Subject: Spot-welding robots for our body lines

We build welding lines for car and van bodies. From next year we need 1,000 floor-standing, six-axis spot-welding robots a year, each on a pedestal and with a servo X gun. You supply everything from the floor to the electrode caps. Cabinets and weld timers are ours.

Each robot carries 165 kg, gun included, and reaches 2,651 mm from waist axis to wrist centre. The load may put 921 N m on the first two wrist axes and 450 N m on the last. We need 110°/s on waist, shoulder and elbow, and 175, 150 and 240°/s on the wrist axes. Spots must repeat within ±0.3 mm. Waist, forearm roll and tool turn half a turn each way with all lines fitted. The three main axes need mechanical stops that hold if the controller fails.

The gun must press 2.5 kN and pass 12 kA in pulses. Its throat must be 550 mm deep, with 140 mm clear between the closed arms, and the caps must open 160 mm. Caps are 16 mm, ISO 5821. The tool face is ISO 9409-1-125-6-M10.

The robot's foot stands 650 mm above the floor, on four M24 anchors in a 700 mm square, within 900 × 900 mm of floor. Our hoist takes 1,700 kg for the whole set. We supply 200 V three-phase, 5 kW in the mean, and inhibited water at 3 bar, 16 l/min.

The lines run three shifts among spatter, oil mist and hoses that snag on everything. An arm that stops holds up the whole line, so our fitters must be able to take the gun off by itself.

We aim at €48,000 a set under a three-year frame contract. Please tell us openly where a target is tight.

**Design reasoning**

## What the enquiry asks of each joint

The shoulder sits 285 mm ahead of the waist axis. The lower arm is 1,150 mm long. The forearm runs 250 mm above the elbow and 1,225 mm out. With the arm leaning 76°, reach is 285 + 1,150 sin 76° + √(1,225² + 250²) = 2,651 mm.

There the payload alone puts 165 × 9.81 × 2.366 = 3,830 N m on the shoulder. With the links I estimate 9,240 N m. That number shapes the robot.

| Choice | Option | At the brief's limits | Result |
|---|---|---|---|
| Shoulder | drive alone | 9,240 N m on a 4,410 N m reducer | loses |
| | counterweight 0.6 m behind | 5,660 / (9.81 × 0.6) = 960 kg, which takes the set over the hoist's limit | loses |
| | spring balancer | takes 5,660 N m at full lean | chosen |
| Wrist motors | at the wrist | three of 10.5 kg, 1 m further out, add 310 N m to shoulder and elbow; with the load ahead of the wrist the elbow keeps 4,900 − 4,371 − 310 = 219, too little for an estimate and a heavier wrist | loses |
| | at the elbow | three long shafts | chosen |
| Waist stop | fixed dog | dog and striker take up 25° of the turn | loses |
| | sliding dog | half a turn each way, plus 2° | chosen |
| Links | cast aluminium | 70 GPa against about 170 for iron, so 2.4 times the section for equal stiffness | loses |
| | ductile iron | total mass still within the hoist's limit | chosen |

## Springs that hold the arm up

Three nested springs push on a piston. Its rod pulls a crank pin 130 mm from the shoulder axis. Together they give 173 N/mm: 24.9 kN with the arm upright and 24.9 + 0.173 × 108.8 = 43.7 kN at full lean. The lever there is 129.6 mm, hence 5,660 N m. The springs also spare the motors that torque, which helps the 5 kW supply.

The case swings on an iron bracket behind the turret. Two long screws in its foot hold the piston out while the pins go in or out.

## Drives

One motor size serves the three main axes and another the wrist, which keeps the bought list short for the price.

| Axis | Steady need, N m | Motor × ratio, N m | Reducer rated / peak, N m |
|---|---|---|---|
| Waist | no gravity load | 35 × 173 = 6,055 | 3,136 / 7,840 |
| Shoulder | 4,360 (estimate, at 40° lean); 5,281 with the load ahead of the wrist | 35 × 192.4 = 6,734 | 4,410 / 11,025 |
| Elbow | 3,450 (estimate); 3,450 + 921 = 4,371 with the load ahead of the wrist | 35 × 192.75 = 6,746 | 4,900 / 12,250 |
| Roll, bend | 921 | 11.5 × 126.4 = 1,454 | 600 / 1,500 |
| Flange | 450 | 11.5 × 95.4 = 1,097 | 500 / 1,250 |

The reducers set the limits, not the motors. All are cycloidal, and each has its own pair of main bearings. The bend joint's ten M8 screws hold 10 × 30 kN × 0.12 × 49 mm = 1,760 N m by friction at full preload, above the reducer's peak of 1,500; what the two 8 mm dowels must add when preload scatters is to be worked out.

## Three shafts through one forearm

Roll, bend and flange shafts lie inside each other. Spur pairs of 26 and 62 teeth drive them at the elbow. The roll reducer sits at the forearm's front end. Beyond it, one bevel pair drives the bend reducer. The flange drive crosses the bend axis through a bevel pair, a spur pair and a second bevel pair.

The inner shaft runs on past its bevel into a front bearing, so that bevel is held on both sides.

## Stopping a turret after half a turn

The striker is 48 mm wide and the dog's nose 40 mm, at a radius of 203 mm. The dog slides 51 mm each way, so the striker comes to rest 2° past the middle from either side. Pads take the drive's push. In a crash, a steel tube behind the pad folds and is renewed.

At shoulder and elbow, a polyurethane sleeve on a hardened 40 mm pin meets cast lugs.

## The gun

The cylinder's 7 kN acts 283 mm from the pivot and the caps 713 mm from it: 7 × 283 / 713 = 2.78 kN. At a friction of 0.15 the bushes take (9,780 × 15 + 2 × 7,000 × 10) × 0.15 / 713 = 60 N of that. A cylinder of 6.3 kN would give 2.5 kN before friction, with nothing in hand. The shanks are copper tube, 36 mm outside and 14 mm inside. At the clamp they see 2,780 × 275 / 4,476 = 171 MPa at most.

Laminate packings and sleeves keep both arms off the frame. Transformer and arms have parallel water branches of 6, 4 and 4 l/min.

## Keeping the lines off the work

The motor harness rises through the hollow waist reducer, inside a fixed tube. Grommets grip it on both sides of each main joint.

The welding lines enter under a hood and lie in a U round the waist behind a guard, which lets them roll through the full turn. They then climb the arm in clamps, pass through a sleeve on the forearm, and cross the last axis inside the open tool spacer.

## Materials and processes at 1,000 a year

| Pieces | Material | Process | What it asks of the shape |
|---|---|---|---|
| Base, turret, lower arm, elbow, forearm, wrist bodies, balancer bracket and ends | ductile iron | sand cast, machined | draft, core openings, stock on faces |
| Connector box, line hood | A356 | sand cast, machined | even walls |
| Gears | 16MnCr5 | spurs hobbed, bevels milled; case-hardened | run-out for the cutter |
| Shafts, pins, dog, striker | 42CrMo4 | turned or milled | ground seats |
| Springs | alloy steel | hot-coiled, peened, preset | ground ends |
| Tool flange, cable tube | C45 | turned | one axis |
| Pedestal, tool spacer | S235 | cut, welded, then faced | stock where faced |
| Guards, clamps, brackets | DC01, S355 | laser-cut; bent or rolled where needed | constant thickness |
| Forearm sleeve halves | ABS V0 | injection moulded | 4 mm wall |
| Gun frame and arms | 6061-T6; lever plates 7075-T6 | cut or milled from plate | flat plates |
| Shanks, conductors | copper | bent tube, sawn bar | plain sections |
| Gun packings | phenolic laminate | routed, sawn | flat or tubular |

Motors, reducers, bearings, seals, cylinder, transformer and connectors are bought.

## Building and servicing it

1. Weld the pedestal and face its top.
2. Join turret, waist reducer and base, and bolt them down.
3. Add the lower arm, then the elbow.
4. Build wrist and forearm on the bench and bolt them to the elbow as one unit.
5. Pin on the balancer, lay the welding lines round the waist, close the guard, and fit tool spacer and gun.
6. Clamp and dress the lines.

The gun unscrews from above, through key holes in the spacer, and leaves the wrist closed. Encoder cell and board come out on their own lid. Gauge holes mark each axis' zero.

## Check against the brief

| Target | Verdict |
|---|---|
| 165 kg at 2,651 mm | missed for a lasting load ahead of the wrist, else to be tested; by estimate the shoulder needs 4,360 of 4,410 N m, and a load held ahead of the wrist adds up to 921, which passes the rated torque. The shoulder needs a reducer rated for more than 4,360 + 921 = 5,281 N m and what a heavier wrist adds, with new seats in turret and arm |
| 921 N m, roll and bend | as a passing load, 921 of the 1,500 peak leaves 579 for acceleration, whose need is to be worked out; missed as a lasting one, as the reducers are rated at 600 |
| 450 N m, last axis | not yet shown: 500 rated leaves a tenth, and the supplier must confirm that rating |
| 110°/s; 175 and 150°/s | to be tested under full load; the motors stay under 4,000 rpm |
| 240°/s, last axis | to be tested under full load; when roll and bend add at full speed, the motor turns at (40 × 40 + 25 + 29) × 62 / 26 = 3,944 rpm, under its 4,000. That is why the flange reducer is 40:1: with 41:1 the axis would stop at about 237°/s |
| ±0.3 mm | to be tested |
| Half turns with lines | ranges met: waist 180°, roll and tool 205° each way; the lines' life at both ends is to be tested |
| Mechanical stops | fitted, but missed at the shoulder in a crash at full speed and reach: the load alone brings ½ × 165 × (2.366 × 1.92)² = 1.7 kJ, and the links take that past the 2 kJ its pin absorbs. It needs a thicker pin or a crush tube; the energy at waist and elbow must be worked out before the crash test |
| 2.5 kN | to be tested at the caps; the cylinder gives 2.78 kN before friction, and the bushes take about 0.06 kN of it |
| 12 kA | to be tested |
| Throat 550, gap 140, opening 160 mm | met: 641, 162 and 185 mm |
| Caps, tool face | met: 16 mm, ISO 5821; six M10 on a 125 mm circle |
| Foot at 650 mm, anchors, floor | met on the floor, with a plate of 800 × 800 mm and anchor holes 700 mm apart; higher up the connector box reaches 464 mm behind the waist axis, 14 mm outside the 900 mm square, and the supply cables need room behind. The buyer must say whether that room is free |
| 1,700 kg | met: 1,100 + 80 + 230 = 1,410 kg, partly estimated |
| 200 V, 5 kW mean | voltage met for the 200 V servos; the buyer must confirm that the weld timer gives the transformer 500 V at 1,000 Hz; power to be tested on a work cycle |
| Water | 14 l/min planned; pressure loss to be tested |
| Three shifts, spatter, oil mist, snagging | to be tested; the lines run open along arm and wrist, and the reducers' life is to be worked out for the work cycle |
| Gun off by itself | met: four M12 screws, and the connectors at its junction box |
| €48,000 | not costed, so open until suppliers quote for 1,000 a year; iron castings, two motor sizes and plate-built gun parts serve it |

The wrist is the main compromise. Its housings fix the reducers' size, so the mean torque over a cycle must stay under 600 N m. The gun's 80 kg would reach that only 0.76 m from the bend axis; the transformer's middle is 0.65 m out, but the arms hang beyond it, so the gun's centre of gravity must still be worked out. To hold 921 N m for good, roll and bend need reducers rated for it, in larger housings. Their weight adds to the load on shoulder and elbow; both must be worked out with it, and the bend joint's screws for the higher peak.

The bevels have straight teeth, milled gap by gap and left as hardened. That is slow at six a robot, and their noise and play need a test. Reducer pilots and bolt circles await the supplier's drawings, as do the wrist reducers' ratings, which I took from their weight.

## Three reducers and a stop too weak for their load

The model that follows doesn't have the stronger shoulder, roll and bend reducers yet, nor the stronger shoulder stop. They hold up its release.

design.py (build123d, millimetres) builds the pieces and their assembly, and ends with product, the parts list, where each made piece names the folder of its shop programs. Its other words: bodies: what moves as one, the first standing still; joins: how the copies of a body hold; joints: a tree, each at 0 in the pose drawn; stops: copies that meet at the end of a range; loops: pins that close a linkage; couples: gears, screws, belts and cables; followers: pushed along until they touch; springs: their two ends; cables: drawn only; order: each copy with the way it comes from, and how far; show: about six seconds of the product at work; stands: false if it is held, hung or bolted down; mounted: what a wall, door or bench holds; pushed: stays until it is moved on; yearly: how many are made in a year; spec: the ratings, loads, sizes and flows of such a product; drives: what moves each axis; tools: tool points with their payload. Part 1 of 6:

FILE: design.py
"""Six-axis spot-welding robot, 165 kg payload and 2,651 mm reach, with a servo X gun, on a pedestal.

Each link has a frame of its own: x forward, y to the robot's left, z up.
"""

import math
from collections import defaultdict, namedtuple
from functools import cache

from build123d import *


# ---------------------------------------------------------------- axes and pose
PEDESTAL_HEIGHT = 650
SHOULDER_OUT, SHOULDER_UP, ARM_LENGTH = 285, 650, 1150
ELBOW_UP, FOREARM_LENGTH, FLANGE_OUT = 250, 1225, 225
PIVOT_DOWN = 585  # from the tool flange to the gun's pivot
WAIST_TURN, ARM_LEAN, FOREARM_RISE, FLANGE_TURN, GUN_OPEN = -48, -17, 11.5, 14, 12
ELBOW_TURN, BEND_TURN = ARM_LEAN + FOREARM_RISE, 90 + FOREARM_RISE

BASE = Pos(0, 0, PEDESTAL_HEIGHT)
TURRET = BASE * Rot(0, 0, WAIST_TURN)
ARM = TURRET * Pos(SHOULDER_OUT, 0, SHOULDER_UP) * Rot(0, ARM_LEAN, 0)
ELBOW = ARM * Pos(0, 0, ARM_LENGTH) * Rot(0, -ELBOW_TURN, 0)
NOSE = ELBOW * Pos(FOREARM_LENGTH, 0, ELBOW_UP)
BEND = NOSE * Rot(0, BEND_TURN, 0)
TOOL = BEND * Pos(FLANGE_OUT, 0, 0) * Rot(0, -90, 0) * Rot(0, 0, FLANGE_TURN)
GUN = TOOL * Pos(0, 0, -PIVOT_DOWN)
LEVER = GUN * Rot(0, -GUN_OPEN, 0)

X, Y, Z = Vector(1, 0, 0), Vector(0, 1, 0), Vector(0, 0, 1)


def facing(way, x=0, y=0, z=0):
    """The plane through a point that looks along way. Its first axis is the link's x, or y if it looks along x."""
    return Plane((x, y, z), x_dir=Y if way.X else X, z_dir=way)


def ring(count, circle, first=None):
    """Points on a bolt circle, by default half a pitch off the first axis."""
    first = 180 / count if first is None else first
    return [polar(circle / 2, first + 360 * k / count) for k in range(count)]


def polar(radius, angle):
    return radius * math.cos(math.radians(angle)), radius * math.sin(math.radians(angle))


def radial(radius, turn, z):
    """The plane that looks outward from a point on a cylinder about z."""
    return Plane((*polar(radius, turn), z), x_dir=Z, z_dir=(*polar(1, turn), 0))


def grid(us, vs):
    return [(u, v) for u in us for v in vs]


# ---------------------------------------------------------------- standards
Thread = namedtuple("Thread", "pitch clear head sink key")  # ISO 4762 heads, ISO 273 holes
M = {
    3: Thread(0.5, 3.4, 5.5, 6.5, 2.5), 4: Thread(0.7, 4.5, 7, 8.5, 3), 5: Thread(0.8, 5.5, 8.5, 9.5, 4),
    6: Thread(1, 6.6, 10, 11, 5), 8: Thread(1.25, 9, 13, 14, 6), 10: Thread(1.5, 11, 16, 17.5, 8),
    12: Thread(1.75, 13.5, 18, 19.5, 10), 16: Thread(2, 17.5, 24, 26, 14), 20: Thread(2.5, 22, 30, 33, 17),
    24: Thread(3, 26, 36, 40, 19),
}
Key = namedtuple("Key", "width height sunk length")  # DIN 6885 A
MOTOR_KEY, LONG_KEY, SHORT_KEY, SMALL_KEY = Key(8, 7, 4, 50), Key(6, 6, 3.5, 32), Key(6, 6, 3.5, 12), Key(5, 5, 3, 14)
Circlip = namedtuple("Circlip", "groove thickness rim lug")
CIRCLIP, ROLL_CIRCLIP = Circlip(37, 1.5, 3.4, 5.4), Circlip(75, 2.5, 6.4, 7.8)  # DIN 472, for bores of 35 and 72
SHIM = 1  # chosen in steps of 0.1 to set a bevel's mesh
DRAFT = 1.5
SLOPE = math.tan(math.radians(DRAFT))
STOCK = 4  # on cast faces that are machined
DOWEL = 8
PRESS, SLIDE, PLAY, LEAD = 0.04, 0.02, 0.06, 0.5  # fits, on diameter; lead-in chamfer
PORT, PORT_CORE, PORT_DEPTH = 10, 9, 8  # M10 x 1 grease and water ports

# ---------------------------------------------------------------- reducers and motors
# Along a reducer z runs from its output face to its input face. Bolts: count, circle, thread.
# Pilots and bolt circles await the supplier's drawing. The three main units have the sizes and ratings of their catalogue class.
# The wrist's fill its housings, and bear 78 N m a kilogram as catalogue units do: 600 and 500 N m rated, 1,500 and 1,250 to start and stop.
# The 921 N m that the wrist may hold lie between the two; the mean over a work cycle must stay under the rated torque.
# The bend output's ten M8 screws hold 1,760 N m by friction alone.
Reducer = namedtuple("Reducer", "outer pilot length case flange case_bolts output output_bolts bore race cord sunk")
WAIST_GEAR = Reducer(440, 370, 125, (15, 118), (55, 100), (16, 410, 12), 310, (12, 260, 16), 138, (18, 24), 3, 0)
SHOULDER_GEAR = Reducer(370, 328, 140, (15, 128), (55, 95), (16, 348, 12), 280, (12, 220, 16), 50, (16, 24), 3, 44)
ELBOW_GEAR = Reducer(325, 284, 137, (15, 127), (54, 86), (16, 304, 12), 245, (12, 160, 16), 50, (14, 22), 3, 0)
WRIST_GEAR = Reducer(170, 140, 70, (8, 60), (12, 42), (12, 155, 8), 122, (12, 98, 8), 60, (7, 10), 1.5, 14)
FLANGE_GEAR = Reducer(160, 134, 62, (8, 58), (12, 40), (12, 147, 6), 116, (12, 98, 8), 30, (7, 10), 1.5, 0)
WAIST_RATIO, SHOULDER_RATIO, ELBOW_RATIO, WRIST_RATIO, FLANGE_RATIO = 34.6, 192.4, 192.75, 53, 40

Motor = namedtuple("Motor", "square corner plate body stator brake encoder cap pilot bolts shaft reach shoulder rotor key bearing")
MAIN_MOTOR = Motor(180, 232, 18, 166, 150, 45, 42, 110, 114.3, (4, 200, 12), 28, 70, 6, 90, MOTOR_KEY, (35, 62, 14))
WRIST_MOTOR = Motor(130, 166, 12, 120, 125, 40, 35, 66, 110, (4, 145, 8), 22, 56, 16, 64, LONG_KEY, (30, 55, 13))
PILOT_DEPTH, SOCKET, MAIN_SOCKET, SOCKET_LENGTH, PLUG_LENGTH = 4, 23, 40, 12, 32  # M23 and M40 round connectors

# ---------------------------------------------------------------- pedestal
PLATE, FLOOR_SIDE, TOP_SIDE, PLATE_HOLE = 25, 800, 640, 440
TOP_FACED = PLATE - 2  # the top is milled flat after welding
COLUMN, COLUMN_WALL, COLUMN_LENGTH = 508, 10, PEDESTAL_HEIGHT - PLATE - TOP_FACED
GUSSET, GUSSET_OUTLINE = 12, [(0, 15), (15, 0), (170, 0), (170, 25, 8), (25, 380, 8), (0, 380)]
ANCHORS = grid((-350, 350), (-350, 350))
BASE_BOLTS = grid((-270, 270), (-200, 200)) + grid((-200, 200), (-270, 270))
BASE_DOWELS, BASE_DOWEL = [(245, 245), (-245, 245)], 16

# ---------------------------------------------------------------- base and waist
FOOT_SIDE, FOOT_HEIGHT, WAIST_SEAT = 620, 30, 140
GUARD_BORE, GUARD_SHEET, GUARD_FROM, GUARD_TO, GUARD_SCREW_UP = 586, 2, 52, 300, 64
GUARD_SCREWS, GUARD_SEAM, GUARD_NOTCH = range(-150, 151, 60), 0.1, (24, 215)  # notch: half its angle, its top
GUARD_STRAP, GUARD_STRAP_UP, GUARD_STRAP_SCREW = (6, 30), 281, 3.5  # joins the halves: half its angle, height; the screws' angle
# A fence keeps the welding lines' lower run and their U out of the striker's path
FENCE_BORE, FENCE_ARC, FENCE_FROM, FENCE_TO = 460, (-42, 154), 70, 200
FENCE_SCREWS, FENCE_SCREW_UP, FENCE_LUG, FENCE_LUG_TOP = range(-15, 136, 50), 114, (60, 26, 5, 204), 124
DRAINS, DRAIN = [polar(245, turn) for turn in (-150, -30, 30, 150)], 9
BASE_DRUM = [(0, 0), (298, 0), (296, 76, 2), (280, 76, 3), (275, 61, 6), (206, 66, 20), (174, 152, 6), (0, 152)]
BASE_ROOM = [(0, -5), (266, -5), (263, 38, 12), (196, 44, 20), (168, 104, 12), (46, 104, 4), (44, 153), (0, 153)]
TUNNEL_BACK, TUNNEL_WIDTH, TUNNEL_HEIGHT = -320, 176, 125
BOX_FACE, BOX_SCREWS = facing(-X, TUNNEL_BACK, 0, 80), grid((-70, 70), (-25, 25))
BOX_WIDTH, BOX_HEIGHT, BOX_DEPTH, BOX_WALL, BOX_LID = 236, 134, 140, 8, 4
LID_FACE, LID_SCREWS = BOX_FACE.offset(BOX_DEPTH + BOX_LID), grid((-106, 106), (-52, 52))
Panel = namedtuple("Panel", "size flange screws thread places")  # sockets
BOX_TOP, POWER_PANEL = 62, Panel(58, 66, grid((-27, 27), (-27, 27)), 4, [(-19, 10)])  # motors 1 to 3
BASE_PANEL = Panel(36, 48, grid((-20, 20), (-20, 20)), 3, [(-78, 26)])  # motors 4 to 6
SIGNAL_PANEL = BASE_PANEL._replace(places=[(-78, -26)])  # encoders; here and at the motors their inserts and keys take no power plug
PANELS = {"Power": POWER_PANEL, "Base": BASE_PANEL, "Signal": SIGNAL_PANEL}
LID_SOCKETS = [place for panel in PANELS.values() for place in panel.places]
# Cell and board come out on a lid of their own, with the harness left plugged in
BATTERY_FRAME, BATTERY_LID, BATTERY_WINDOW = Plane((60, 0, 0), x_dir=Y, z_dir=Z), (110, 82, 8), (82, 68, 4)
BATTERY_LID_SCREWS = grid((-48, 48), (-24, 24))
BOARD, BOARD_AT, BOARD_HOLES, POST = (70, 44, 1.6), (0, 10), grid((-30, 30), (-17, 17)), 10
BATTERY_AT, BATTERY_SCREWS, CELL = (0, -23), [(-34, 0), (34, 0)], (14.5, 50.5)
# The earth lug lies on a faced, bare and greased boss. Its screw has a spring washer and no threadlocker, and goes through into the iron base
EARTH, EARTH_BOSS, EARTH_SEAT, EARTH_LUG = (-40, -32), 20, BOX_WALL + 2, 1.1
HOOD_FACE, HOOD_SCREWS = facing(Z, -398, 0, 80 + BOX_TOP), grid((-36, 36), (-97, 97))
ENTRY_CLAMP = Plane(HOOD_FACE.origin, x_dir=Y, z_dir=Z)  # grips the welding lines under the hood
HOOD_FOOT, HOOD_WALL, HOOD_PORT = 10, 6, [(-56, -6), (-52, 64, 22), (52, 64, 22), (56, -6)]
HOOD_ROWS = [(-3, -60, 58, 88), (100, -57, 55, 82), (228, -26, 52, 78)]  # z, x from, x to, half width
TUBE, TUBE_BORE, TUBE_FROM, TUBE_TO = 100, 88, 108, 350

# ---------------------------------------------------------------- turret and shoulder
TURRET_FACE = facing(-Z, z=WAIST_SEAT + WAIST_GEAR.flange[1])
TURRET_DISC = [(0, 290), (295, 290), (295, 338, 8), (244, 372), (0, 372)]
DISC_FROM, DISC_TO, SKIRT = 303, 361, 450
GEAR_ROOM_TOP = 326
TOWER_ROWS = [  # z, x from, x to, y from, y to, corner radius
    (335, 52, 268, -112, 122, 45), (362, 58, 250, -98, 112, 40), (392, 62, 243, -74, 102, 32), (425, 66, 262, -52, 97, 26),
    (465, 70, 335, -47, 96, 22), (520, 75, 415, -46, 95, 20), (590, 84, 455, -45, 94, 20), (660, 96, 470, -44, 93, 20),
]
RING_PROFILE = [(0, -54), (204, -54), (206, 0), (203, 99, 9), (0, 99)]
SHOULDER_OUTPUT = facing(Y, SHOULDER_OUT, -145, SHOULDER_UP)
MOTOR_WALL = 33  # from a main reducer's input face to its motor
# Each lip faces the grease. The waist pinion's teeth pass through its seal, which runs on a land behind them
MOTOR_SEAL, PINION_SEAL, TUBE_SEAL, SEAL_DOWN = (42, 62, 8), (56, 72, 8), (TUBE, 120, 12), 8
SHOULDER_MOTOR = SHOULDER_OUTPUT.offset(SHOULDER_GEAR.length + MOTOR_WALL)
MODULE, BACKLASH = 2, 0.05  # each gear is thinned so much: 0.1 of play in a mesh
WAIST_TEETH, WAIST_MOTOR_TURN = (25, 125), 135
WAIST_MOTOR = Plane((*polar(MODULE * sum(WAIST_TEETH) / 2, WAIST_MOTOR_TURN), 354), x_dir=(*polar(1, WAIST_MOTOR_TURN), 0), z_dir=Z)
WHEEL_UP, WHEEL_WIDTH, WHEEL_BORE, WHEEL_SCREWS = 277, 20, 124, ring(6, 150)
LUG_OUTLINE = [(212, 800), (226, 935, 12), (274, 935, 12), (274, 800)]
NECK_POCKET = [(88, 363, 10), (222, 363, 10), (226, 442, 12), (160, 470, 30), (92, 545, 8)]
LINE_HOLES, LINE_WAY, FITTING_HOLES = [polar(256, -56), polar(256, -41)], 50, [polar(246, a) for a in (-28, 38, 85, 195)]
WAIST_MOTOR_LEVEL = facing(Z, z=WAIST_MOTOR.origin.Z)
WAIST_PORT, SHOULDER_PORT = polar(150, -170), polar(128, 60)
# The waist's grease goes in over the reducer, down through it, and out by the base, behind the guard's right half
WAIST_DRAIN_TURN, DRAIN_WAY = -144, 8.5
WAIST_DRAIN, WAIST_OUTLET = polar(95, WAIST_DRAIN_TURN), radial(184, WAIST_DRAIN_TURN, 120)
# A tray under the turret carries that part of the welding lines' upper run which never rolls into the U
TRAY, TRAY_ARC, TRAY_SEAT, TRAY_POST, TRAY_POST_OUT, TRAY_TURNS = (226, 289), (150, 290), 311, 90, 238, (160, 212, 265)
TRAY_POSTS = [polar(TRAY_POST_OUT, turn) for turn in TRAY_TURNS]

# ---------------------------------------------------------------- lower arm
ARM_ROWS = [  # z, x from, x to, y from, y to, corner radius
    (20, -150, 190, -172, -62, 30), (90, -140, 182, -225, -24, 32), (160, -118, 166, -264, -6, 34), (280, -88, 146, -276, -5, 36),
    (400, -94, 131, -285, -20, 38), (520, -100, 120, -296, -46, 38), (650, -100, 110, -308, -84, 38), (790, -100, 103, -321, -134, 38),
    (900, -100, 99, -328, -176, 36), (1000, -104, 103, -329, -218, 32), (1100, -114, 114, -326, -236, 30),
]
ARM_WALL = 13
HUB_FACE, LOBE_FROM, LOBE_TO = -185, -235, -268
HUB_PROFILE = [(0, HUB_FACE - 6), (150, HUB_FACE + 2), (205, -178, 20), (205, -58, 3), (0, -40)]
HUB_ROOM = [(0, -156), (92, -156, 3), (95, -134), (168, -134, 2), (168, -95), (190, -95, 3), (190, -56), (213, -56), (213, 40), (0, 40)]
LOBE_ROWS = [  # the outer tine of the balancer's fork
    (-62, -140, 20, -265, -237, 8), (-46, -172, 66, -268, -235, 10), (-15, -186, 98, -269, -235, 10), (30, -182, 114, -269, -235, 10),
    (110, -146, 130, -270, -222, 16), (200, -106, 134, -271, -200, 24), (290, -78, 126, -272, -190, 30),
]
FORK_SLOT = [(-260, -70), (240, -70), (240, 20), (130, 100, 60), (-84, 100, 20), (-130, 215), (-260, 215)]
CORE_WINDOW = (110, 34, 14, 20, -205)  # in the roof of that slot: the main core stands on the fork's core here
HEAD_OUTER, HEAD_INNER, HEAD_FLOOR = -338, -230, -312
HEAD_HAUNCH = [(0, -277), (148, -277), (250, -179), (0, -179)]  # the core keeps a full wall under the head's machined face
HEAD_PROFILE = [(0, -349), (116, -341), (148, -316, 25), (160, -227), (0, -215)]
HEAD_ROOMS = [(0, -278), (54, -278, 4), (58, -258), (145, -258, 3), (146, -210), (0, -210)], [(0, -350), (102, -350), (98, -324, 4), (0, -324)]
HUB_PORTS, HEAD_PORT = [(24, -78), (-24, -78)], (-36, 0)
HEAD_FACE = facing(-Y, 0, HEAD_OUTER, ARM_LENGTH)
HATCH_FACE, HATCH, HATCH_SCREWS = facing(-Y, 8, -326, 755), (104, 150, 14), grid((-41, 41), (-62, 62))
HATCH_WINDOW, ARM_SLOT = (60, 104, 20), (22, 590, 50, 120)  # slot: x, z, width, length
CLAMP_FACES = [facing(-Y, 0, -284, 302), facing(-Y, 0, -333, 862)]

# ---------------------------------------------------------------- balancer
BALANCER_Y, PIVOT_BACK, CRANK, PIN = -210, 800, 130, 40
PIVOT_X = SHOULDER_OUT - PIVOT_BACK
CRANK_X, CRANK_Z = polar(CRANK, 180 - ARM_LEAN)
BALANCER_SPAN = math.hypot(PIVOT_BACK + CRANK_X, CRANK_Z)
BALANCER = TURRET * Plane((PIVOT_X, BALANCER_Y, SHOULDER_UP), x_dir=Y, z_dir=(PIVOT_BACK + CRANK_X, 0, CRANK_Z)).location
ROD_DRAWN = BALANCER_SPAN - (PIVOT_BACK - CRANK)
ROD = BALANCER * Pos(0, 0, ROD_DRAWN)
CASE, CASE_BORE, CASE_FROM, CASE_TO, CASE_END = 273, 241, 80, 485, 22
CASE_SCREWS, PISTON_FACE, ROD_FROM, EYE_NECK, EYE_WIDTH = ring(8, 257), 104, 160, 95, 40
# Together 173 N/mm: 25 kN with the arm upright, 43.7 kN and 5,660 N m at full lean. Neighbours are of opposite hand.
# Corrected for curvature, each works from 400 to 700 MPa at most: long life for hot-coiled, peened and preset alloy bar (EN 13906-1)
# With their ends ground they are solid at 230 at most, and keep 40 mm between their coils at full lean.
Spring = namedtuple("Spring", "outside wire coils free step")  # step: its seat over the piston's face
SPRINGS = {"outer": Spring(236, 28, 7, 526, 0), "inner": Spring(168, 20, 10, 526, 0), "core": Spring(122, 15, 14, 513, 4)}
GUIDE_GROOVE = 236, PISTON_FACE - 16, PISTON_FACE - 6  # diameter, from, to
PISTON_HUB, AIR_WAY, AIR_WAY_DEPTH = 86, 11, 20  # air passes from room to room through the piston's hub
AIR_WAYS = [radial(PISTON_HUB / 2, turn, PISTON_FACE + 24) for turn in range(0, 360, 90)]
JACKS = ring(2, 170, 0)  # two long M16 screws in place of these plugs hold the piston out while the pins go in or out
SPRING_FITTED, CORE_SEAT = CASE_TO - PISTON_FACE - ROD_DRAWN, PISTON_FACE + SPRINGS["core"].step
BRACKET_WIDTH, FORK_WIDTH, BRACKET_SEAT, BRACKET_FOOT, BRACKET_HEEL = 70, 84, 350, 36, 76
PIN_SPACERS = {"Bracket spacer": 1.9, "Crank spacer": 4.8}  # on both sides of each eye's inner ring, chosen to fill the fork
# The beam is a channel whose flanges point to the waist's axis; it passes between the line hood and the balancer
# At full lean its 12 kN m give 92 MPa of tension, against a yield of 320 in EN-GJS-500-7. The clamp's screws end in a pad outside its section.
BEAM_WIDTH, BEAM_TAPER = 130, (-350, -500)  # x where it begins to narrow, and where it has the post's width
BEAM_INSIDE = BEAM_WIDTH - BRACKET_WIDTH / 2  # from the balancer's axis
BRACKET_OUTLINE = [
    (92, 352, 4), (92, 390, 8), (26, 398, 60), (-30, 421, 60), (-130, 439, 60), (-250, 459, 60), (-496, 492, 22),
    (-496, 610, 10), (-557, 610, 10), (-576, 470, 60), (-480, 392, 60), (-238, 379, 120), (-185, 352, 30),
]
BEAM_POCKETS = {  # between its flanges, by their floor's distance from the balancer's axis
    12: [(-150, 379, 10), (-150, 414, 10), (-250, 431, 60), (-450, 458, 14), (-450, 418, 14), (-235, 402, 120), (-180, 379, 30)],
    36: [(-10, 376, 6), (-10, 390, 6), (-40, 398, 30), (-122, 410, 10), (-122, 376, 10)],
}
FORK_OUTLINE = [(-488, 566, 12), (-477, 618, 30), (-477, 692, 38), (-556, 692, 38), (-568, 566, 12)]
BRACKET_SCREWS = grid((-100, 42, 74), (BALANCER_Y - 23, BALANCER_Y + 23))
BRACKET_GRIPS = {BRACKET_HEEL: BRACKET_SCREWS[:2], BRACKET_FOOT: BRACKET_SCREWS[2:]}
TIE_HOLES, TIE_HOLE = [(-56, 388), (-225, 414), (-315, 425), (-400, 433)], 9  # for holding down in machining, and for the hoses' ties
BRACKET_CLAMP = Plane((-164, BALANCER_Y - 49, 400), x_dir=Z, z_dir=-Y)
PIN_FACES = facing(-Y, PIVOT_X, BALANCER_Y - 38, SHOULDER_UP), facing(-Y, -CRANK, LOBE_TO + 2, 0)

# ---------------------------------------------------------------- elbow and forearm
ELBOW_OUTPUT = facing(Y, y=-266)
ELBOW_MOTOR = ELBOW_OUTPUT.offset(ELBOW_GEAR.length + MOTOR_WALL)
ELBOW_RING = [(0, -184), (170, -184), (172, -134, 8), (132, -92, 6), (0, -92)]
WEB_OUTLINE = [(-120, 60, 20), (60, -120, 20), (138, -60, 30), (190, 40, 40), (300, 104, 20), (300, 206, 10), (20, 206, 60)]
SHIELD_OUTLINE = [
    (55, -129, 5), (130, -129, 22), (136, 10, 40), (284, 98, 8), (274, 120, 8), (238, 92, 8), (116, 24, 30),
    (112, -112, 8), (55, -112, 5),
]
SHIELD_RIB = [(124, -90), (152, -20, 40), (240, 76), (124, 16)]
GEAR_CASE_BACK, FOREARM_FROM, FOREARM_FLANGE = 235, 326, 20
GEAR_CASE_ROWS = [(229, -160, 114, 146, 26), (262, -160, 116, 146, 34), (296, -150, 126, 142, 80), (329, -139, 139, 138, 130)]
GEAR_CASE_FACE, FOREARM_SCREWS, FOREARM_SPIGOT = facing(X, FOREARM_FROM, 0, ELBOW_UP), ring(8, 226), 150
WRIST_TEETH, WRIST_WHEEL = (26, 62), 14
WRIST_CENTRES = MODULE * sum(WRIST_TEETH) / 2
WRIST_MOTORS = {"roll": 30, "bend": 150, "flange": 270}  # round the forearm's axis, from the left
WHEELS_AT = {"flange": 253, "bend": 274, "roll": 291}
STAY_PAD, STAY_SCREWS, STAY_CLAMP = Plane((235, -152, 160), x_dir=(10, 0, 9), z_dir=-Y), [(-25, 0), (25, 0)], (56, -160)
STAY_OUTLINE = [(-42, 18, 10), (-42, -40, 30), (-24, -182, 10), (136, -182, 10), (136, -135, 15), (42, -20, 30), (42, 18, 10)]
COUPLING_PAD, COUPLING_PAD_SCREWS = facing(Y, 278, 149, 225), [(-16, 0), (16, 0)]
ELBOW_PORTS, GEAR_CASE_PORTS = [(0, -118), (0, 118)], [FOREARM_SCREWS[4], FOREARM_SCREWS[7]]
ELBOW_TIE = (165, 180)  # a hole for holding down in machining
ELBOW_EYE, ELBOW_EYE_BOSS = facing(X, 176, -163, 0), [(-18, -17, 16), (38, -20), (38, 20), (-18, 17, 16)]  # a boss on the ring, tapped M12 for a lifting eye
ROLL_OUTPUT = facing(-X, -225)  # in the nose's frame
FOREARM_TO, BELL_FROM = FOREARM_LENGTH + ROLL_OUTPUT.origin.X - WRIST_GEAR.flange[1], 900
SLEEVE_BORE, SLEEVE_WALL, SLEEVE_SCREWS = 268, 4, (-45, 0, 45)
# A wall with a lip seal closes the roll reducer's grease room; it is filled from below and vented above
ROLL_SEAL, ROLL_WALL = (52, 68, 8), FOREARM_TO - 44
ROLL_PORTS = [radial(WRIST_GEAR.outer / 2 - 1, turn, ROLL_WALL + 7) for turn in (90, 240)]
SPIGOT_LENGTH = 14  # the forearm is centred before the tail bearing slides into its seat
ROLL_BEARING_AT = FOREARM_FROM - 6  # between a circlip and the forearm's shoulder it locates the roll shaft both ways
ROLL_SHOULDER = ROLL_BEARING_AT + 12
SLEEVE_PROFILE = [(138, 328), (138, 536), (140, 539), (140, 547), (138, 550), (138, 590), (143, 596), (143, 628), (130, 641), (130, 660)]

# ---------------------------------------------------------------- wrist
Bevel = namedtuple("Bevel", "module teeth toe front back hub end bore key tight")
LARGE_BEVEL = Bevel(2.5, 28, 0.76, 29, 38.5, 46, 62, 30, SHORT_KEY, PRESS)
SMALL_BEVEL = Bevel(2, 20, 0.7, 16, 23, 28.5, 32, 15, SMALL_KEY, 0.01)  # its hub stays soft, with 4.5 of wall over the keyway
HUB_WAY = 30  # round that hub, in the shoulder of a 7202
BEVEL_KEY_IN = (SMALL_BEVEL.end - SMALL_BEVEL.front) / 2
BEARINGS = {"6002": (15, 32, 9), "7202": (15, 35, 11), "6901": (12, 24, 6), "6906": (30, 47, 9), "6910": (50, 72, 12), "5008": (40, 68, 38)}
# The deep-groove bearings have C3 clearance. The 7202 are shut in on both sides and sit in K6; 6002 and 6901 float, the others sit in M6, the rollers in N7
BEARING_SEATS = {name: BEARINGS[name][1] - tight for name, tight in {"6002": 0, "7202": 0, "6901": 0, "6906": 0.01, "6910": 0.01, "5008": 0.02}.items()}
R15, R28, R30, R50 = ((diameter + 0.012) / 2 for diameter in (15, 28, 30, 50))  # m5, for bearings and gears
R12 = (BEARINGS["6901"][0] + 0.01) / 2  # m5, near its low end under so thin a ring
BEND_OUTPUT, FLANGE_OUTPUT = facing(-Y, y=-45), facing(-X, 205)
NOSE_FLANGE = [(0, -235), (76, -235), (76, -208, 5), (54, -180, 20), (40, -150), (0, -150)]
NOSE_HEAD = [(0, -52), (67, -52), (67, 46, 8), (31, 50), (29, 69), (0, 69)]
NECK_WIDTH, NECK_HEIGHT, QUILL, QUILL_SEAT, TRUNNION_SEAT = 100, 96, 78, 50, 2 * R50
NOSE_PAD, NOSE_PAD_SCREWS = facing(Y, -140, 54, 0), [(-13, 0), (13, 0)]
QUILL_BEARINGS, CROSS_BEARINGS = (LARGE_BEVEL.end + SHIM, 126), (SMALL_BEVEL.end + SHIM, 50)  # their near faces, from the apex
CROSS_TEETH, CROSS_GEAR_AT, CROSS_GEAR_WIDTH = 50, 67, 14
CROSS_HUB, CROSS_RELIEF = 40, 2  # the hub stands proud, so that the teeth pass over the flange reducer's pilot
CIRCLIP_AT = CROSS_BEARINGS[1] + BEARINGS["7202"][2]  # it takes the bevel's thrust
# Each cross shaft runs in a back-to-back pair. The spacer between the outer rings is matched to the shaft's collar, and sets their preload
CROSS_COLLAR = CROSS_BEARINGS[0] + BEARINGS["7202"][2]
RING_SPACER = 30, 34.8, CROSS_BEARINGS[1] - CROSS_COLLAR
# The flange shaft runs on through the apex to a bearing in the nose's front wall, so that its bevel is carried on both sides
FRONT_BEARING_AT, FRONT_NECK = 42, 14.5
CROSS_OUT = MODULE * CROSS_TEETH
RAM_HOLE, RAM_CAP = facing(-Y, CROSS_OUT, -33), (25, 7)  # a press reaches the second cross shaft here
CHEEK_FROM, CHEEK_FLOOR, CHEEK_TO, CHEEK_RADIUS, GEAR_COVER = 53, 66, 84, 72, 12
TRUNNION_SHOULDER, TRUNNION_RELIEF = 55, CHEEK_FROM - 1  # it touches the bearing's inner ring only
GEAR_COVER_SCREWS = [polar(63, a) for a in (90, 150, 210, 270)] + [(CROSS_OUT + u, v) for u, v in (polar(63, a) for a in (-90, -30, 30, 90))]
LEG_FACE, LEG_SCREWS, LEG_DOWELS, LEG_GRIP = facing(-Y, y=-82), grid((133, 154), (-47, 47)), [(133, -18), (133, 18)], 17
CHEEK_RING = [(0, 52), (96, 52), (98, 94), (96, 126, 7), (0, 126)]
CHEEK_RIB = [(40, 71), (118, 52), (118, 63), (40, 83)]
CHEEK_FACE = facing(-Y, y=-122)
CAP_PROFILE, CAP_SCREWS = [(0, 4), (56, 4), (56, -4), (62.97, -4, -LEAD), (62.97, 0), (88, 0), (88, 6), (73, 18), (0, 18)], ring(4, 155, 30)
CAP_PORT = polar(44, -20)
TOOL_BOLTS, TOOL_DOWELS, TOOL_DOWEL = ring(6, 125, 0), ring(2, 125, 90), 10  # ISO 9409-1-125-6-M10, with a second dowel
WRIST_DOWELS = ring(2, WRIST_GEAR.output_bolts[1], 90)
TOOL_JACKS = ring(4, 140, 30)[::2]  # M6, to press the flange off its pilot
FLANGE_DOWEL = [(0, 28)]  # clocks the flange on its reducer
# Each grease room has a way through: from the nose to the bend cap, across the gear cover, and from the last bevel pair
# through its reducer to the tool flange, whose plug a key reaches through the tool spacer
NOSE_PORT, BEVEL_PORT = facing(Z, -150, 0, NECK_HEIGHT / 2), facing(-Z, CROSS_OUT + 8, 0, -31)
COVER_PORTS, FLANGE_PORT = [(-25, 0), (CROSS_OUT / 2, 42)], (0, -28)

# ---------------------------------------------------------------- stops and zero gauges
SHOULDER_RANGE, ELBOW_RANGE, OVERRUN = (-60, 76), (-66.5, 170), 2  # the stops lie so far beyond the controller's limits
# Shoulder and elbow: a buffer on the lower arm meets a cast lug at either end. It sleeves a hardened pin that stands in a bore of the arm,
# so that the screw sees no shear. The drive's 60 kN bend the pin to 400 MPa; in a crash it yields at 220 kN, takes 2 kJ in 9 mm and is renewed.
BUFFER, BUFFER_LENGTH, BUFFER_GRIP = 56, 50, 33
STOP_PIN, STOP_COLLAR, STOP_SOCKET = 40, 7, 29
SOFT_PRESS = 1  # of a polyurethane sleeve or plug
STOP_PIN_PROFILE = [
    (M[16].clear / 2, 1 - STOP_SOCKET), (STOP_PIN / 2 - PLAY, 1 - STOP_SOCKET, -1), (STOP_PIN / 2 - PLAY, 0, 1), (BUFFER / 2, 0), (BUFFER / 2, STOP_COLLAR),
    (STOP_PIN / 2, STOP_COLLAR, 2), (STOP_PIN / 2, BUFFER_LENGTH, -1), (M[16].sink / 2, BUFFER_LENGTH), (M[16].sink / 2, BUFFER_GRIP), (M[16].clear / 2, BUFFER_GRIP),
]
SHOULDER_BUFFER, ELBOW_BUFFER, BUFFER_TURN = 240, 203, 18  # from their axes; the elbow's stands behind the arm's middle
BUFFER_DOWN, BUFFER_BACK = polar(ELBOW_BUFFER, BUFFER_TURN)
BUFFER_SEATS = facing(Y, 0, -8, SHOULDER_BUFFER), facing(Y, -BUFFER_BACK, -207, ARM_LENGTH - BUFFER_DOWN)
# Waist: a striker pushes a dog along its pocket, so that the turret makes half a turn each way and no more. Their hardened flanks stand upright.
DOG, DOG_TRAVEL, DOG_FLOOR = (80, 47.4, 43.5), 51, facing(Z, 0, -210, 94)  # length, width, height; each way from the middle
DOG_NOSE, DOG_CROWN = (40, 33, 6.5, 71), (80, 20)  # length, width, its middle inward, its top; the flanks' radius, their centres inward
CRUSH_TUBE, CRUSH_SEAT, DOG_PAD = (27, 35, 63), 6, (40, 12)  # bore, outside, length; diameter, thickness
DOG_POCKET = 2 * (DOG_TRAVEL + CRUSH_TUBE[2] - CRUSH_SEAT + DOG_PAD[1]) + DOG[0], 48, 11
DOG_ENDS = [facing(way, way.X * DOG[0] / 2, 0, DOG[2] / 2) for way in (X, -X)]
KEEPER, KEEPER_FACE, KEEPER_SCREWS = (184, 50, 16), facing(Z, 0, -249, DOG_FLOOR.origin.Z + 44), grid((-75, -25, 25, 75), (0,))
DOG_BOSS = [(0, 50), (290, 50), (287, KEEPER_FACE.origin.Z + 2, 4), (0, KEEPER_FACE.origin.Z + 2)]
DOG_BOSS_PLAN, DOG_BOSS_ROOM = [(100, -100), (300, -300)], [(92, -120, 8), (160, -195, 12), (70, -248, 60)]  # their right halves
STRIKER_TOP, STRIKER_FOOT, STRIKER_SPAN = WAIST_SEAT + WAIST_GEAR.flange[0], 15, (187, 220)
STRIKER_OUTLINE = [(55, 0), (55, -STRIKER_FOOT), (24, -STRIKER_FOOT, 6.5), (24, -51, 2)]  # its right half
STRIKER_BOLTS, STRIKER_DOWELS, STRIKER_DOWEL_IN = ring(*WAIST_GEAR.case_bolts[:2])[3:5], grid((-11, 11), (203,)), 20
# At an axis' zero a two-pin gauge enters a hole in each of its links; the encoder's index does the rest
GAUGE, GAUGE_DEPTH, GUARD_GAUGE = 4.2, 5, (90, 288)
GAUGES = {
    "Turret at the waist": facing(Y, 0, 295, 324), "Turret at the shoulder": facing(-X, SHOULDER_OUT - 205, -30, SHOULDER_UP),
    "Arm at the shoulder": facing(-X, -205, -72), "Arm at the elbow": facing(-X, -157, -245, ARM_LENGTH), "Elbow housing": facing(-X, -170, -165),
    "Forearm": facing(Y, 0, 85, FOREARM_TO - 11), "Nose at the roll": facing(Z, -218, 0, 76), "Nose at the bend": facing(Z, 0, 30, 67),
    "Housing at the bend": facing(Z, 0, 59, CHEEK_RADIUS), "Housing at the flange": facing(Z, 150, 0, 80), "Tool flange": facing(-Y, 0, -80, 8),
}

# ---------------------------------------------------------------- motor harness
# Grommets grip it on both sides of each joint: in the connector box, over the waist, twice in the lower arm, and behind the elbow
GROMMET, GROMMET_WALL, TRUNK, BRANCH = 64, 6, 51, 39  # hole, wall; the bundle of twelve cables, and of eight
BOX_GROMMET, ARM_GROMMETS = (0, 10), (facing(Y, 0, -36, 430), facing(Y, 0, -179, 860))
HANGER, HANGER_WIDTH, HANGER_BEND, HANGER_SCREWS = [(-106, 0), (-62, 0), (-62, 70), (42, 70)], 84, 10, grid((-94,), (-24, 24))
HANGER_FEET = Plane((0, 0, WAIST_MOTOR.origin.Z), x_dir=Y, z_dir=Z), Plane((-200, ELBOW_MOTOR.origin.Y, 0), x_dir=-X, z_dir=Y)

# ---------------------------------------------------------------- cable clamps and brackets
Strap = namedtuple("Strap", "inside height span width thread")
WIDE_CLAMP, SMALL_CLAMP, STRAP_SHEET = Strap(96, 50, 132, 40, 8), Strap(50, 50, 76, 30, 6), 2
INSERTS = {
    "Wide insert": (WIDE_CLAMP, [(-24, 39), (24, 42)]), "Entry insert": (WIDE_CLAMP, [(-24, 39), (24, 22)]),
    "Hose insert": (SMALL_CLAMP, [(0, 39)]), "Bundle insert": (SMALL_CLAMP, [(0, 45)]),
}
BRACKET_SHEET = 4
# In their arch over the elbow a band holds the hoses to the conduit, and a tie gathers them
BUNDLE_BAND = Plane((82, -320, 1399), x_dir=(0, -1, 1), z_dir=(1, 1, 1)), 76  # its place and its diameter
HOSE_TIE = Plane((176, -252, 306), x_dir=(3, 0, 11), z_dir=(11, 4, -3)), 40
ROLL_BRACKET, ROLL_CLAMPS = [(-475, 96), (-208, 96), (-176, 54), (-114, 54)], (-450, -245)  # x, y in the nose's frame
BEND_BRACKET, BEND_CLAMP = [(66, CHEEK_TO + GEAR_COVER), (124, CHEEK_TO + GEAR_COVER), (148, 132), (200, 132)], 180
BEND_BRACKET_SCREWS = grid((100,), (-20, 20))
COUPLING_BRACKET, COUPLING_FACE = [(149, 245), (149, 165), (265, 165)], facing(Z, 278, 220, 165 + BRACKET_SHEET)
COUPLING, COUPLING_SCREWS = 76, ring(4, 92)

# ---------------------------------------------------------------- gun, from its pivot
SPACER_HEIGHT, SPACER_PLATE, SPACER_WEB, WEB_OUT = 120, 15, 78, 78
# The gun is built on the bench and screwed on from above, through key holes in the spacer's flange
TOP_PLATE, TOP_BOLTS, TOP_DOWELS, KEY_HOLE = 25, grid((-76, 76), (-53, 53)), ring(2, 120, 0), M[12].sink
TOP_SCREWS, FRAME_DOWELS = (-40, -14, 12), (-58, 30)
GUN_TOP = PIVOT_DOWN - SPACER_HEIGHT
FRAME_HALF, SIDE_PLATE, GUN_ARM, LEVER_PLATE, INSULATOR = 66, 20, 48, 15, 3
LEVER_INSIDE = GUN_ARM / 2 + INSULATOR  # both arms are insulated from the frame
LEVER_OUTSIDE = LEVER_INSIDE + LEVER_PLATE
# The pivot's bronze bushes (7 MPa) are greased through its pin, and their flanges run on hardened washers.
# The cylinder's trunnions and its rod's eye rock in PTFE-lined bushes (9 MPa), which need no grease
Bush = namedtuple("Bush", "bore outside length flange lip")  # ISO 3547, flanged
PIVOT_BUSH, CYLINDER_BUSH, PIVOT_WASHER = Bush(30, 34, 26, 42, 2), Bush(20, 23, 21.5, 30, 1.5), (30 + PLAY, 47, 1)
SIDE_OUTLINE = [
    (-70, GUN_TOP, 3), (-70, 78, 12), (-150, 78, 20), (-195, 215, 30), (-188, 372, 20), (-253, 380, 25), (-250, 118, 40),
    (-205, -62, 12), (50, -62, 25), (42, 70, 30), (42, GUN_TOP, 3),
]
LEVER_OUTLINE = [
    (-44, -44, 40), (192, -56, 12), (236, 118, 40), (262, 320, 24), (200, 326, 24), (184, 176, 25), (84, 142, 12), (58, 44, 15), (-44, 44, 40),
]
FIXED_BOLTS, LEVER_BOLTS = grid((-185, -142), (-26, 36)), grid((104, 165), (-18, 38))
FIXED_DOWELS, LEVER_DOWELS, GUN_DOWEL = grid((-163.5,), (-42, 44)), grid((134.5,), (-22, 38)), 16
ARM_END, FIXED_SHANK, MOVING_SHANK, TIP_X, TIP_DOWN = -438, -118, 92, -5, 713
FIXED_FACE, MOVING_FACE = -99, 80
FIXED_ARM = [
    (FIXED_FACE, 60, 3), (-204, 60, 6), (-204, -66, 30), (-158, ARM_END + 80, 60), (-158, ARM_END, 3), (-94, ARM_END, 3),
    (-94, ARM_END + 80, 60), (FIXED_FACE, -66, 60),
]
MOVING_ARM = [
    (MOVING_FACE, 56, 3), (MOVING_FACE, -70, 60), (68, ARM_END + 80, 60), (68, ARM_END, 3), (132, ARM_END, 3), (132, ARM_END + 80, 60),
    (186, -50, 30), (186, 56, 6),
]
SHANK, SHANK_WALL, SHANK_BEND, SHANK_SEAT = 36, 11, 54, 55
TIP_FORCE = 2780  # N, from the cylinder's 7 kN before friction; it bends the shanks to 171 MPa, two thirds of what the half-hard drawn tube bears
CAP, CAP_LENGTH, ADAPTOR, ADAPTOR_STUD = 16, 20, 8, 12  # ISO 5821 cap, taper 1:10
BOLT_SLEEVE, BOLT_SLEEVE_WALL = 16, 1.5
PINCH_OUT, PINCH_UP, PINCH_GRIP, SLIT = 27, (12, 32), 16, 3
# Water enters each arm above the seat of a tube, runs down the tube to the cap, and comes back round it to a port below the seat.
# At 4 l/min it flows at 3.4 m/s and loses 0.5 bar an arm
INLET_UP, TUBE_SEAT_UP, RETURN_UP, COOLING_TUBE, COOLING_BORE, FEED_WAY, RETURN_WAY = 122, 112, 82, 6, 5, 4.8, 13
ARM_BORES = [(SHANK, SHANK_SEAT, 0.3), (RETURN_WAY, RETURN_UP + 7, 0), (COOLING_TUBE, TUBE_SEAT_UP, 0.2), (FEED_WAY, INLET_UP, 0)]  # diameter, depth, what is reamed
TRUNNION, ROD_PIN, GUN_PIN = (-220, 304), (226, 263), 30
ROD_EYE = (Rot(0, -GUN_OPEN, 0) * Pos(ROD_PIN[0], 0, ROD_PIN[1])).position - Vector(TRUNNION[0], 0, TRUNNION[1])
CYLINDER = GUN * Plane((TRUNNION[0], 0, TRUNNION[1]), x_dir=Y, z_dir=ROD_EYE).location
TRANSFORMER, TRANSFORMER_SCREWS = (-150, 28, 95, 226), [(-45, 125), (5, 195)]  # x from, x to, z from, z to
# The weld circuit's joints are silvered and greased, and disc springs keep 15 kN on each screw
CONDUCTOR, CONDUCTOR_SCREWS, CONDUCTOR_TOPS, DISC_SPRING = (45, 80, 12), (11, 33), (36, 31), (8.4, 18, 2)
SHUNT_BLOCK, SHUNT_END, SHUNT_SCREWS = (CONDUCTOR[0], 72, 36), (CONDUCTOR[0], 36, 18), [(-11.5, 0), (11.5, 0)]  # width, length, thickness
SHUNT_FACES = facing(X, -52, 0, 72), Plane((MOVING_FACE - 20, 0, CONDUCTOR_TOPS[1] - SHUNT_BLOCK[1]), x_dir=Y, z_dir=-Z)
JUNCTION, JUNCTION_SCREWS = (-150, 30, 232, 392, 46), grid((-48, 14), (222, 402))
MANIFOLD, MANIFOLD_SCREWS, SWITCH_UP = (166, 262, 124, 216), [(184, 140), (184, 198)], 157
# A distributor on the far side plate feeds three branches side by side: 6 l/min take 6.5 kW from transformer and rectifier (16 K),
# and 4 l/min take 2.2 kW from each arm (8 K). The arms' water meets in the manifold, whose switch trips under 6 l/min
DISTRIBUTOR, DISTRIBUTOR_SCREWS = (-148, -36, 275, 400, 35), grid((-52,), (295, 380))  # x from, x to, z from, z to, thickness
FEED_X, RETURN_X, GALLERY_OUT, MAIN_PORT_UP, MAIN_PORT, MAIN_PORT_DEPTH = -96, -130, 20, 380, 16, 11  # M16 x 1.5
MAIN_PORTS = [facing(-Y, x, 0, MAIN_PORT_UP) for x in (FEED_X, RETURN_X)]
GALLERY_PORTS = [facing(-Z, x, GALLERY_OUT, DISTRIBUTOR[2]) for x in (FEED_X, RETURN_X)]  # to and from the transformer
BRANCH_PORTS = [facing(Y, x, DISTRIBUTOR[4], z) for x, z in ((FEED_X, 298), (FEED_X, 328), (RETURN_X, 356))]  # fixed arm, moving arm, manifold
SHROUD_OUTLINE, SHROUD_SCREWS = [(-131, -80), (-131, 36, 15), (-72, 64, 15), (55, 64, 8), (86, -50, 10), (86, -80)], [(-85, -30), (-55, 42)]
SHROUD_HALF = FRAME_HALF + SIDE_PLATE + STRAP_SHEET
SHROUD_PATH = [(-SHROUD_HALF, 64), (-SHROUD_HALF, -72), (SHROUD_HALF, -72), (SHROUD_HALF, 64)]


# ================================================================ features
def outline(points):
    """A face inside corners (u, v). A third number rounds the corner, or chamfers it if negative."""
    corners = []
    for before, here, after in zip(points[-1:] + points[:-1], points, points[1:] + points[:1]):
        corner, size = Vector(here[:2]), here[2] if len(here) > 2 else 0
        back, on = ((Vector(p[:2]) - corner).normalized() for p in (before, after))
        half = math.radians(back.get_angle(on)) / 2
        leg = size / math.tan(half) if size > 0 else -size
        crown = corner + (back + on).normalized() * (size / math.sin(half) - size) if size > 0 else None
        corners.append((corner + back * leg, crown, corner + on * leg))
    edges = []
    for (start, crown, end), following in zip(corners, corners[1:] + corners[:1]):
        if crown is not None:
            edges.append(Edge.make_three_point_arc(start, crown, end))
        elif start != end:
            edges.append(Edge.make_line(start, end))
        if end != following[0]:
            edges.append(Edge.make_line(end, following[0]))
    return Face(Wire(edges))


def oblong(width, height, radius=0, u=0, v=0):
    """The corners of a rounded rectangle about (u, v)."""
    return [(u + a * width / 2, v + b * height / 2, radius) for a, b in ((-1, -1), (1, -1), (1, 1), (-1, 1))]


def mirrored(half):
    """An outline from its right half."""
    return half + [(-u, *rest) for u, *rest in half[::-1]]


def inset(points, by):
    """The same corners, moved inward."""
    corners = [Vector(p[:2]) for p in points]
    sense = math.copysign(1, sum(a.cross(b).Z for a, b in zip(corners, corners[1:] + corners[:1])))
    moved = []
    for before, here, after, point in zip(corners[-1:] + corners[:-1], corners, corners[1:] + corners[:1], points):
        first, second = (here - before).normalized(), (after - here).normalized()
        mitre = Z.cross(first + second) * (sense * by / (1 + first.dot(second)))
        radius = point[2] - by * math.copysign(1, sense * first.cross(second).Z) if len(point) > 2 and point[2] else 0
        moved.append((here.X + mitre.X, here.Y + mitre.Y, radius))
    return moved


def spin(profile, at=Plane.XY, mode=Mode.ADD, arc=360):
    """Revolves corners (radius, height) about the plane's normal."""
    half_plane = Plane(at.origin, x_dir=at.x_dir, z_dir=-at.y_dir)
    revolve(half_plane * outline(profile), Axis(at.origin, at.z_dir), arc, mode=mode)


def slab(points, start, end, at=Plane.XY, mode=Mode.ADD, draft=0):
    """Extrudes an outline along the plane's normal; with draft it narrows from start to end."""
    face = at.offset(start) * outline(points)
    if draft:
        narrow = inset(points, abs(end - start) * math.tan(math.radians(draft)))
        loft([face, at.offset(end) * outline(narrow)], ruled=True, mode=mode)
    else:
        extrude(face, end - start, dir=at.z_dir, mode=mode)


def parted(points, below, above, at=Plane.XY):
    """A slab with draft to both sides of a casting's parting plane."""
    slab(points, 0, below, at, draft=DRAFT)
    slab(points, 0, above, at, draft=DRAFT)


def waisted(u0, u1, v0, v1, radius):
    """A rounded section whose sides u0 and u1 have draft from the parting line v = 0."""
    up, down = SLOPE * v1, -SLOPE * v0
    return [(u1, 0), (u1 - up, v1, radius), (u0 + up, v1, radius), (u0, 0), (u0 + down, v0, radius), (u1 - down, v0, radius)]


def even(rows, count=14):
    """Rows at even steps, on curves that pass through the given ones and never overshoot them."""
    rates = [[(v - u) / (b[0] - a[0]) for u, v in zip(a, b)] for a, b in zip(rows, rows[1:])]
    slopes = [rates[0], *([2 * p * q / (p + q) if p * q > 0 else 0 for p, q in zip(a, b)] for a, b in zip(rates, rates[1:])), rates[-1]]
    for i in range(count):
        along = rows[0][0] + (rows[-1][0] - rows[0][0]) * i / (count - 1)
        k = sum(row[0] < along for row in rows[1:-1])
        h = rows[k + 1][0] - rows[k][0]
        t = (along - rows[k][0]) / h
        weights = (1 + 2 * t) * (1 - t) ** 2, t * t * (3 - 2 * t), t * (1 - t) ** 2 * h, t * t * (t - 1) * h
        yield [sum(w * v for w, v in zip(weights, column)) for column in zip(rows[k], rows[k + 1], slopes[k], slopes[k + 1])]


def rounds(diameter, start, end, at=Plane.XY, points=((0, 0),), mode=Mode.ADD):
    """Cylinders along the plane's normal."""
    with Locations(*[at.location * Pos(u, v, (start + end) / 2) for u, v in points]):
        Cylinder(diameter / 2, abs(end - start), mode=mode)


def drill(at, points, diameter, depth, above=0):
    rounds(diameter, above, -depth, at, points, Mode.SUBTRACT)


def tap(at, points, size, depth):
    """Blind tapped holes, drilled two pitches deeper than the thread."""
    drill(at, points, size, depth)
    drill(at, points, size - M[size].pitch, depth + 2 * M[size].pitch)

def counterbore(at, points, size, grip, above):
    """Screw holes whose heads bear on the plane."""
    drill(at, points, M[size].clear, grip)
    drill(at, points, M[size].sink, 0, above)


def port(at, point, depth, above=0):
    """An M10 x 1 port."""
    drill(at, [point], PORT, PORT_DEPTH, above)
    drill(at, [point], PORT_CORE, depth)


Seat = namedtuple("Seat", "name at size mouth floor lead", defaults=(0,))  # size: a diameter, or width, height, radius


def machine(seats):
    """Cuts a casting's faces and bores. Mouth and floor are heights over each seat's plane."""
    for seat in seats:
        if isinstance(seat.size, tuple):
            slab(oblong(*seat.size), seat.floor, seat.mouth, seat.at, Mode.SUBTRACT)
        else:
            r = seat.size / 2
            mouth = [(r, seat.mouth - seat.lead), (r + seat.lead, seat.mouth)] if seat.lead else [(r, seat.mouth)]
            spin([(0, seat.floor), (r, seat.floor), *mouth, (0, seat.mouth)], seat.at, Mode.SUBTRACT)


def keyseat(key, diameter, middle):
    """A key's pocket in a shaft along z, on its +x side."""
    side = facing(X, diameter / 2, 0, middle)
    slab(oblong(key.width, key.length, key.width / 2), -key.sunk, 1, side, Mode.SUBTRACT)


def groove(diameter, start, end):
    """Turns the outside down to a diameter."""
    spin([(diameter / 2, start), (diameter, start), (diameter, end), (diameter / 2, end)], mode=Mode.SUBTRACT)


def circlip_groove(at, clip=CIRCLIP):
    rounds(clip.groove, 0, clip.thickness + 0.1, at, mode=Mode.SUBTRACT)


def gauge_holes(*names):
    for name in names:
        drill(GAUGES[name], [(0, 0)], GAUGE, GAUGE_DEPTH, 3)


def stop_lugs(at, radius, turns, thickness):
    """Two lugs on a ring, which a buffer at that radius meets just beyond the lower and the higher of two angles."""
    for turn, side in zip(turns, (-1, 1)):
        lug = [(radius - 60, side * BUFFER / 2), (radius + 11, side * BUFFER / 2, 3), (radius + 11, side * 52, 10), (radius - 75, side * 100)]
        slab(lug, 0, thickness, Plane(at.location * Rot(0, 0, turn + side * OVERRUN)), draft=DRAFT)


def hanger_pad(foot):
    return Seat("hanger pad", Plane(foot.location * Pos(-86, 0)), (64, HANGER_WIDTH + 8, 11), 12, 0)


def keyway_top(key, bore):
    return bore / 2 + key.height - key.sunk + 0.3


def keyway(key, bore, start, end):
    top = keyway_top(key, bore)
    slab(oblong(top, key.width, u=top / 2), start, end, mode=Mode.SUBTRACT)


def half_tooth(module, teeth, radius):
    """Half the angle that a 20 degree involute tooth takes up at a radius."""
    pitch, pressure = module * teeth / 2, math.radians(20)
    angle = math.acos(min(1, pitch * math.cos(pressure) / radius))
    return math.degrees((math.pi * module / 2 - BACKLASH) / (2 * pitch) + math.tan(pressure) - pressure - math.tan(angle) + angle)


def tip_radius(teeth):
    return MODULE * (teeth / 2 + 1)


def spur_teeth(teeth, start, end):
    """Cuts the gaps of a spur gear about z; a tooth stands on +x."""
    tip = tip_radius(teeth) + 0.2
    root = MODULE * (teeth / 2 - 1.25)
    foot = max(root, MODULE * teeth / 2 * math.cos(math.radians(20)))
    left, right = ([polar(r, 180 / teeth + side * (180 / teeth - half_tooth(MODULE, teeth, r))) for r in (root, foot, (foot + tip) / 2, tip)] for side in (1, -1))
    edges = [Edge.make_three_point_arc(*flank[1:]) for flank in (left, right)] + [Edge.make_line(left[k], right[k]) for k in (0, 3)]
    edges += [Edge.make_line(*flank[:2]) for flank in (left, right) if foot > root]
    gap = Solid.extrude(Pos(0, 0, start) * Face(Wire(edges)), Z * (end - start))
    with PolarLocations(0, teeth):
        add(gap, mode=Mode.SUBTRACT)


def strip(path, thickness, radius):
    """The section of a bent sheet that lies to the left of a path; radius is the inside one."""
    points, near, far = [Vector(p) for p in path], [], []
    for k, p in enumerate(points):
        ways = [(b - a).normalized() for a, b in zip(points[max(k - 1, 0):k + 1], points[max(k, 1):k + 2])]
        normal = Z.cross(ways[0] + ways[-1]).normalized()
        q = p + normal * (thickness / normal.dot(Z.cross(ways[0])))
        turn = ways[0].cross(ways[-1]).Z
        near.append((p.X, p.Y, turn and radius + thickness * (turn > 0)))
        far.append((q.X, q.Y, turn and radius + thickness * (turn < 0)))
    return near + far[::-1]


def hexagon(flats):
    return ring(6, flats / math.cos(math.radians(30)), 0)


SIDE = facing(-Y)  # outlines (x, z), as seen from the robot's right


# ================================================================ cast links
# Each has a body (its outside, with stock), rooms (what cores or green sand leave free) and seats (what is machined).
BASE_SEATS = [
    Seat("underside", facing(-Z), (670, 650, 0), STOCK + 2, 0),
    Seat("top face", facing(Z, z=WAIST_SEAT), 400, 16, 8),
    Seat("reducer pilot", facing(Z, z=WAIST_SEAT), WAIST_GEAR.output + PLAY, 8, 0, 1),
    Seat("cable tube seat", facing(Z, z=WAIST_SEAT), TUBE, 0, -42, 1),
    *[Seat("bolt seat", facing(Z, x, y, FOOT_HEIGHT), 40, 5, 0) for x, y in BASE_BOLTS],
    Seat("box face", BOX_FACE, (200, 200, 0), STOCK + 4, 0),
    Seat("grommet relief", Plane(BOX_FACE.location * Pos(*BOX_GROMMET)), GROMMET + 16, 0, -8),
    Seat("keeper seat", Plane(KEEPER_FACE.location * Pos(0, -6)), (KEEPER[0] + 26, KEEPER[1] + 30, 11), 4, 0),
    Seat("dog pocket", DOG_FLOOR, DOG_POCKET, 48, 0),
]


GUARD_ARC = 181 - GUARD_NOTCH[0]


def guard_face(turn):
    return radial(GUARD_BORE / 2, turn, GUARD_SCREW_UP)


def fence_face(turn):
    return radial(FENCE_BORE / 2, turn, FENCE_SCREW_UP)


@cache
def base_body():
    with BuildPart() as body:
        spin(DOG_BOSS)
        slab(mirrored(DOG_BOSS_PLAN), 40, 150, mode=Mode.INTERSECT, draft=DRAFT)
        slab(oblong(FOOT_SIDE, FOOT_SIDE, 70), -STOCK, FOOT_HEIGHT + 2, draft=2)
        spin(BASE_DRUM)
        slab(oblong(200, TUNNEL_WIDTH + 6, 8, TUNNEL_BACK + 95), -STOCK, TUNNEL_HEIGHT, draft=DRAFT)
        for turn in FENCE_SCREWS:
            slab(oblong(*FENCE_LUG), 50, FENCE_LUG_TOP, Plane.XY.rotated((0, 0, turn)), draft=DRAFT)
    return body.part


@cache
def base_rooms():
    with BuildPart() as rooms:
        spin(BASE_ROOM)
        slab(mirrored(DOG_BOSS_ROOM), 20, DOG_FLOOR.origin.Z - 20, draft=2)
        for turn in range(-120, 121, 60):  # ribs under the drum
            slab(oblong(130, 20, 4, 215), 110, 6, Plane.XY.rotated((0, 0, turn)), Mode.SUBTRACT, draft=2)
        slab(oblong(240, 108, 10, TUNNEL_BACK + 90), -STOCK - 1, 100, draft=2)
    return rooms.part


def dog_pocket():
    """As cast."""
    with BuildPart() as pocket:
        slab(inset(oblong(*DOG_POCKET), STOCK), 50, STOCK, DOG_FLOOR, draft=2)
    return pocket.part


def make_base():
    with BuildPart() as base:
        add(base_body())
        add(base_rooms(), mode=Mode.SUBTRACT)
        add(dog_pocket(), mode=Mode.SUBTRACT)
        machine(BASE_SEATS)
        spin(oblong(10, 40, 0, GUARD_BORE / 2 + 5, GUARD_FROM + 20), Plane.XY.rotated((0, 0, -GUARD_ARC)), Mode.SUBTRACT, 2 * GUARD_ARC)
        drill(facing(Z, z=GUARD_FROM), [polar(GUARD_BORE / 2 + 9.99, turn) for turn in (-GUARD_ARC, GUARD_ARC)], 20, 0, 40)
        for turn in GUARD_SCREWS:
            tap(guard_face(turn), [(0, 0)], 6, 12)
        drill(Plane.XY, DRAINS, DRAIN, 0, 70)
        count, circle, size = WAIST_GEAR.output_bolts
        counterbore(facing(-Z, z=WAIST_SEAT - 34), ring(count, circle), size, 40, 10)
        drill(facing(Z, z=FOOT_HEIGHT), BASE_BOLTS, M[20].clear, FOOT_HEIGHT)
        tap(BOX_FACE, [*BOX_SCREWS, EARTH], 8, 19)
        drill(facing(Z, z=FOOT_HEIGHT), BASE_DOWELS, BASE_DOWEL + SLIDE, FOOT_HEIGHT, 2)
        tap(KEEPER_FACE, KEEPER_SCREWS, 12, 28)
        for turn in FENCE_SCREWS:
            spin(oblong(10, 60, 0, FENCE_BORE / 2 + 5, FENCE_FROM + 30), Plane.XY.rotated((0, 0, turn - 5)), Mode.SUBTRACT, 10)
            tap(fence_face(turn), [(0, 0)], 6, 12)
        drill(facing(Z, z=WAIST_SEAT), [WAIST_DRAIN], DRAIN_WAY, WAIST_SEAT - WAIST_OUTLET.origin.Z)
        port(WAIST_OUTLET, (0, 0), 96, 4)
    return base.part


DOG_SEATS = [Seat("tube seat", end, CRUSH_TUBE[1] + 0.2, 0, -CRUSH_SEAT, LEAD) for end in DOG_ENDS]
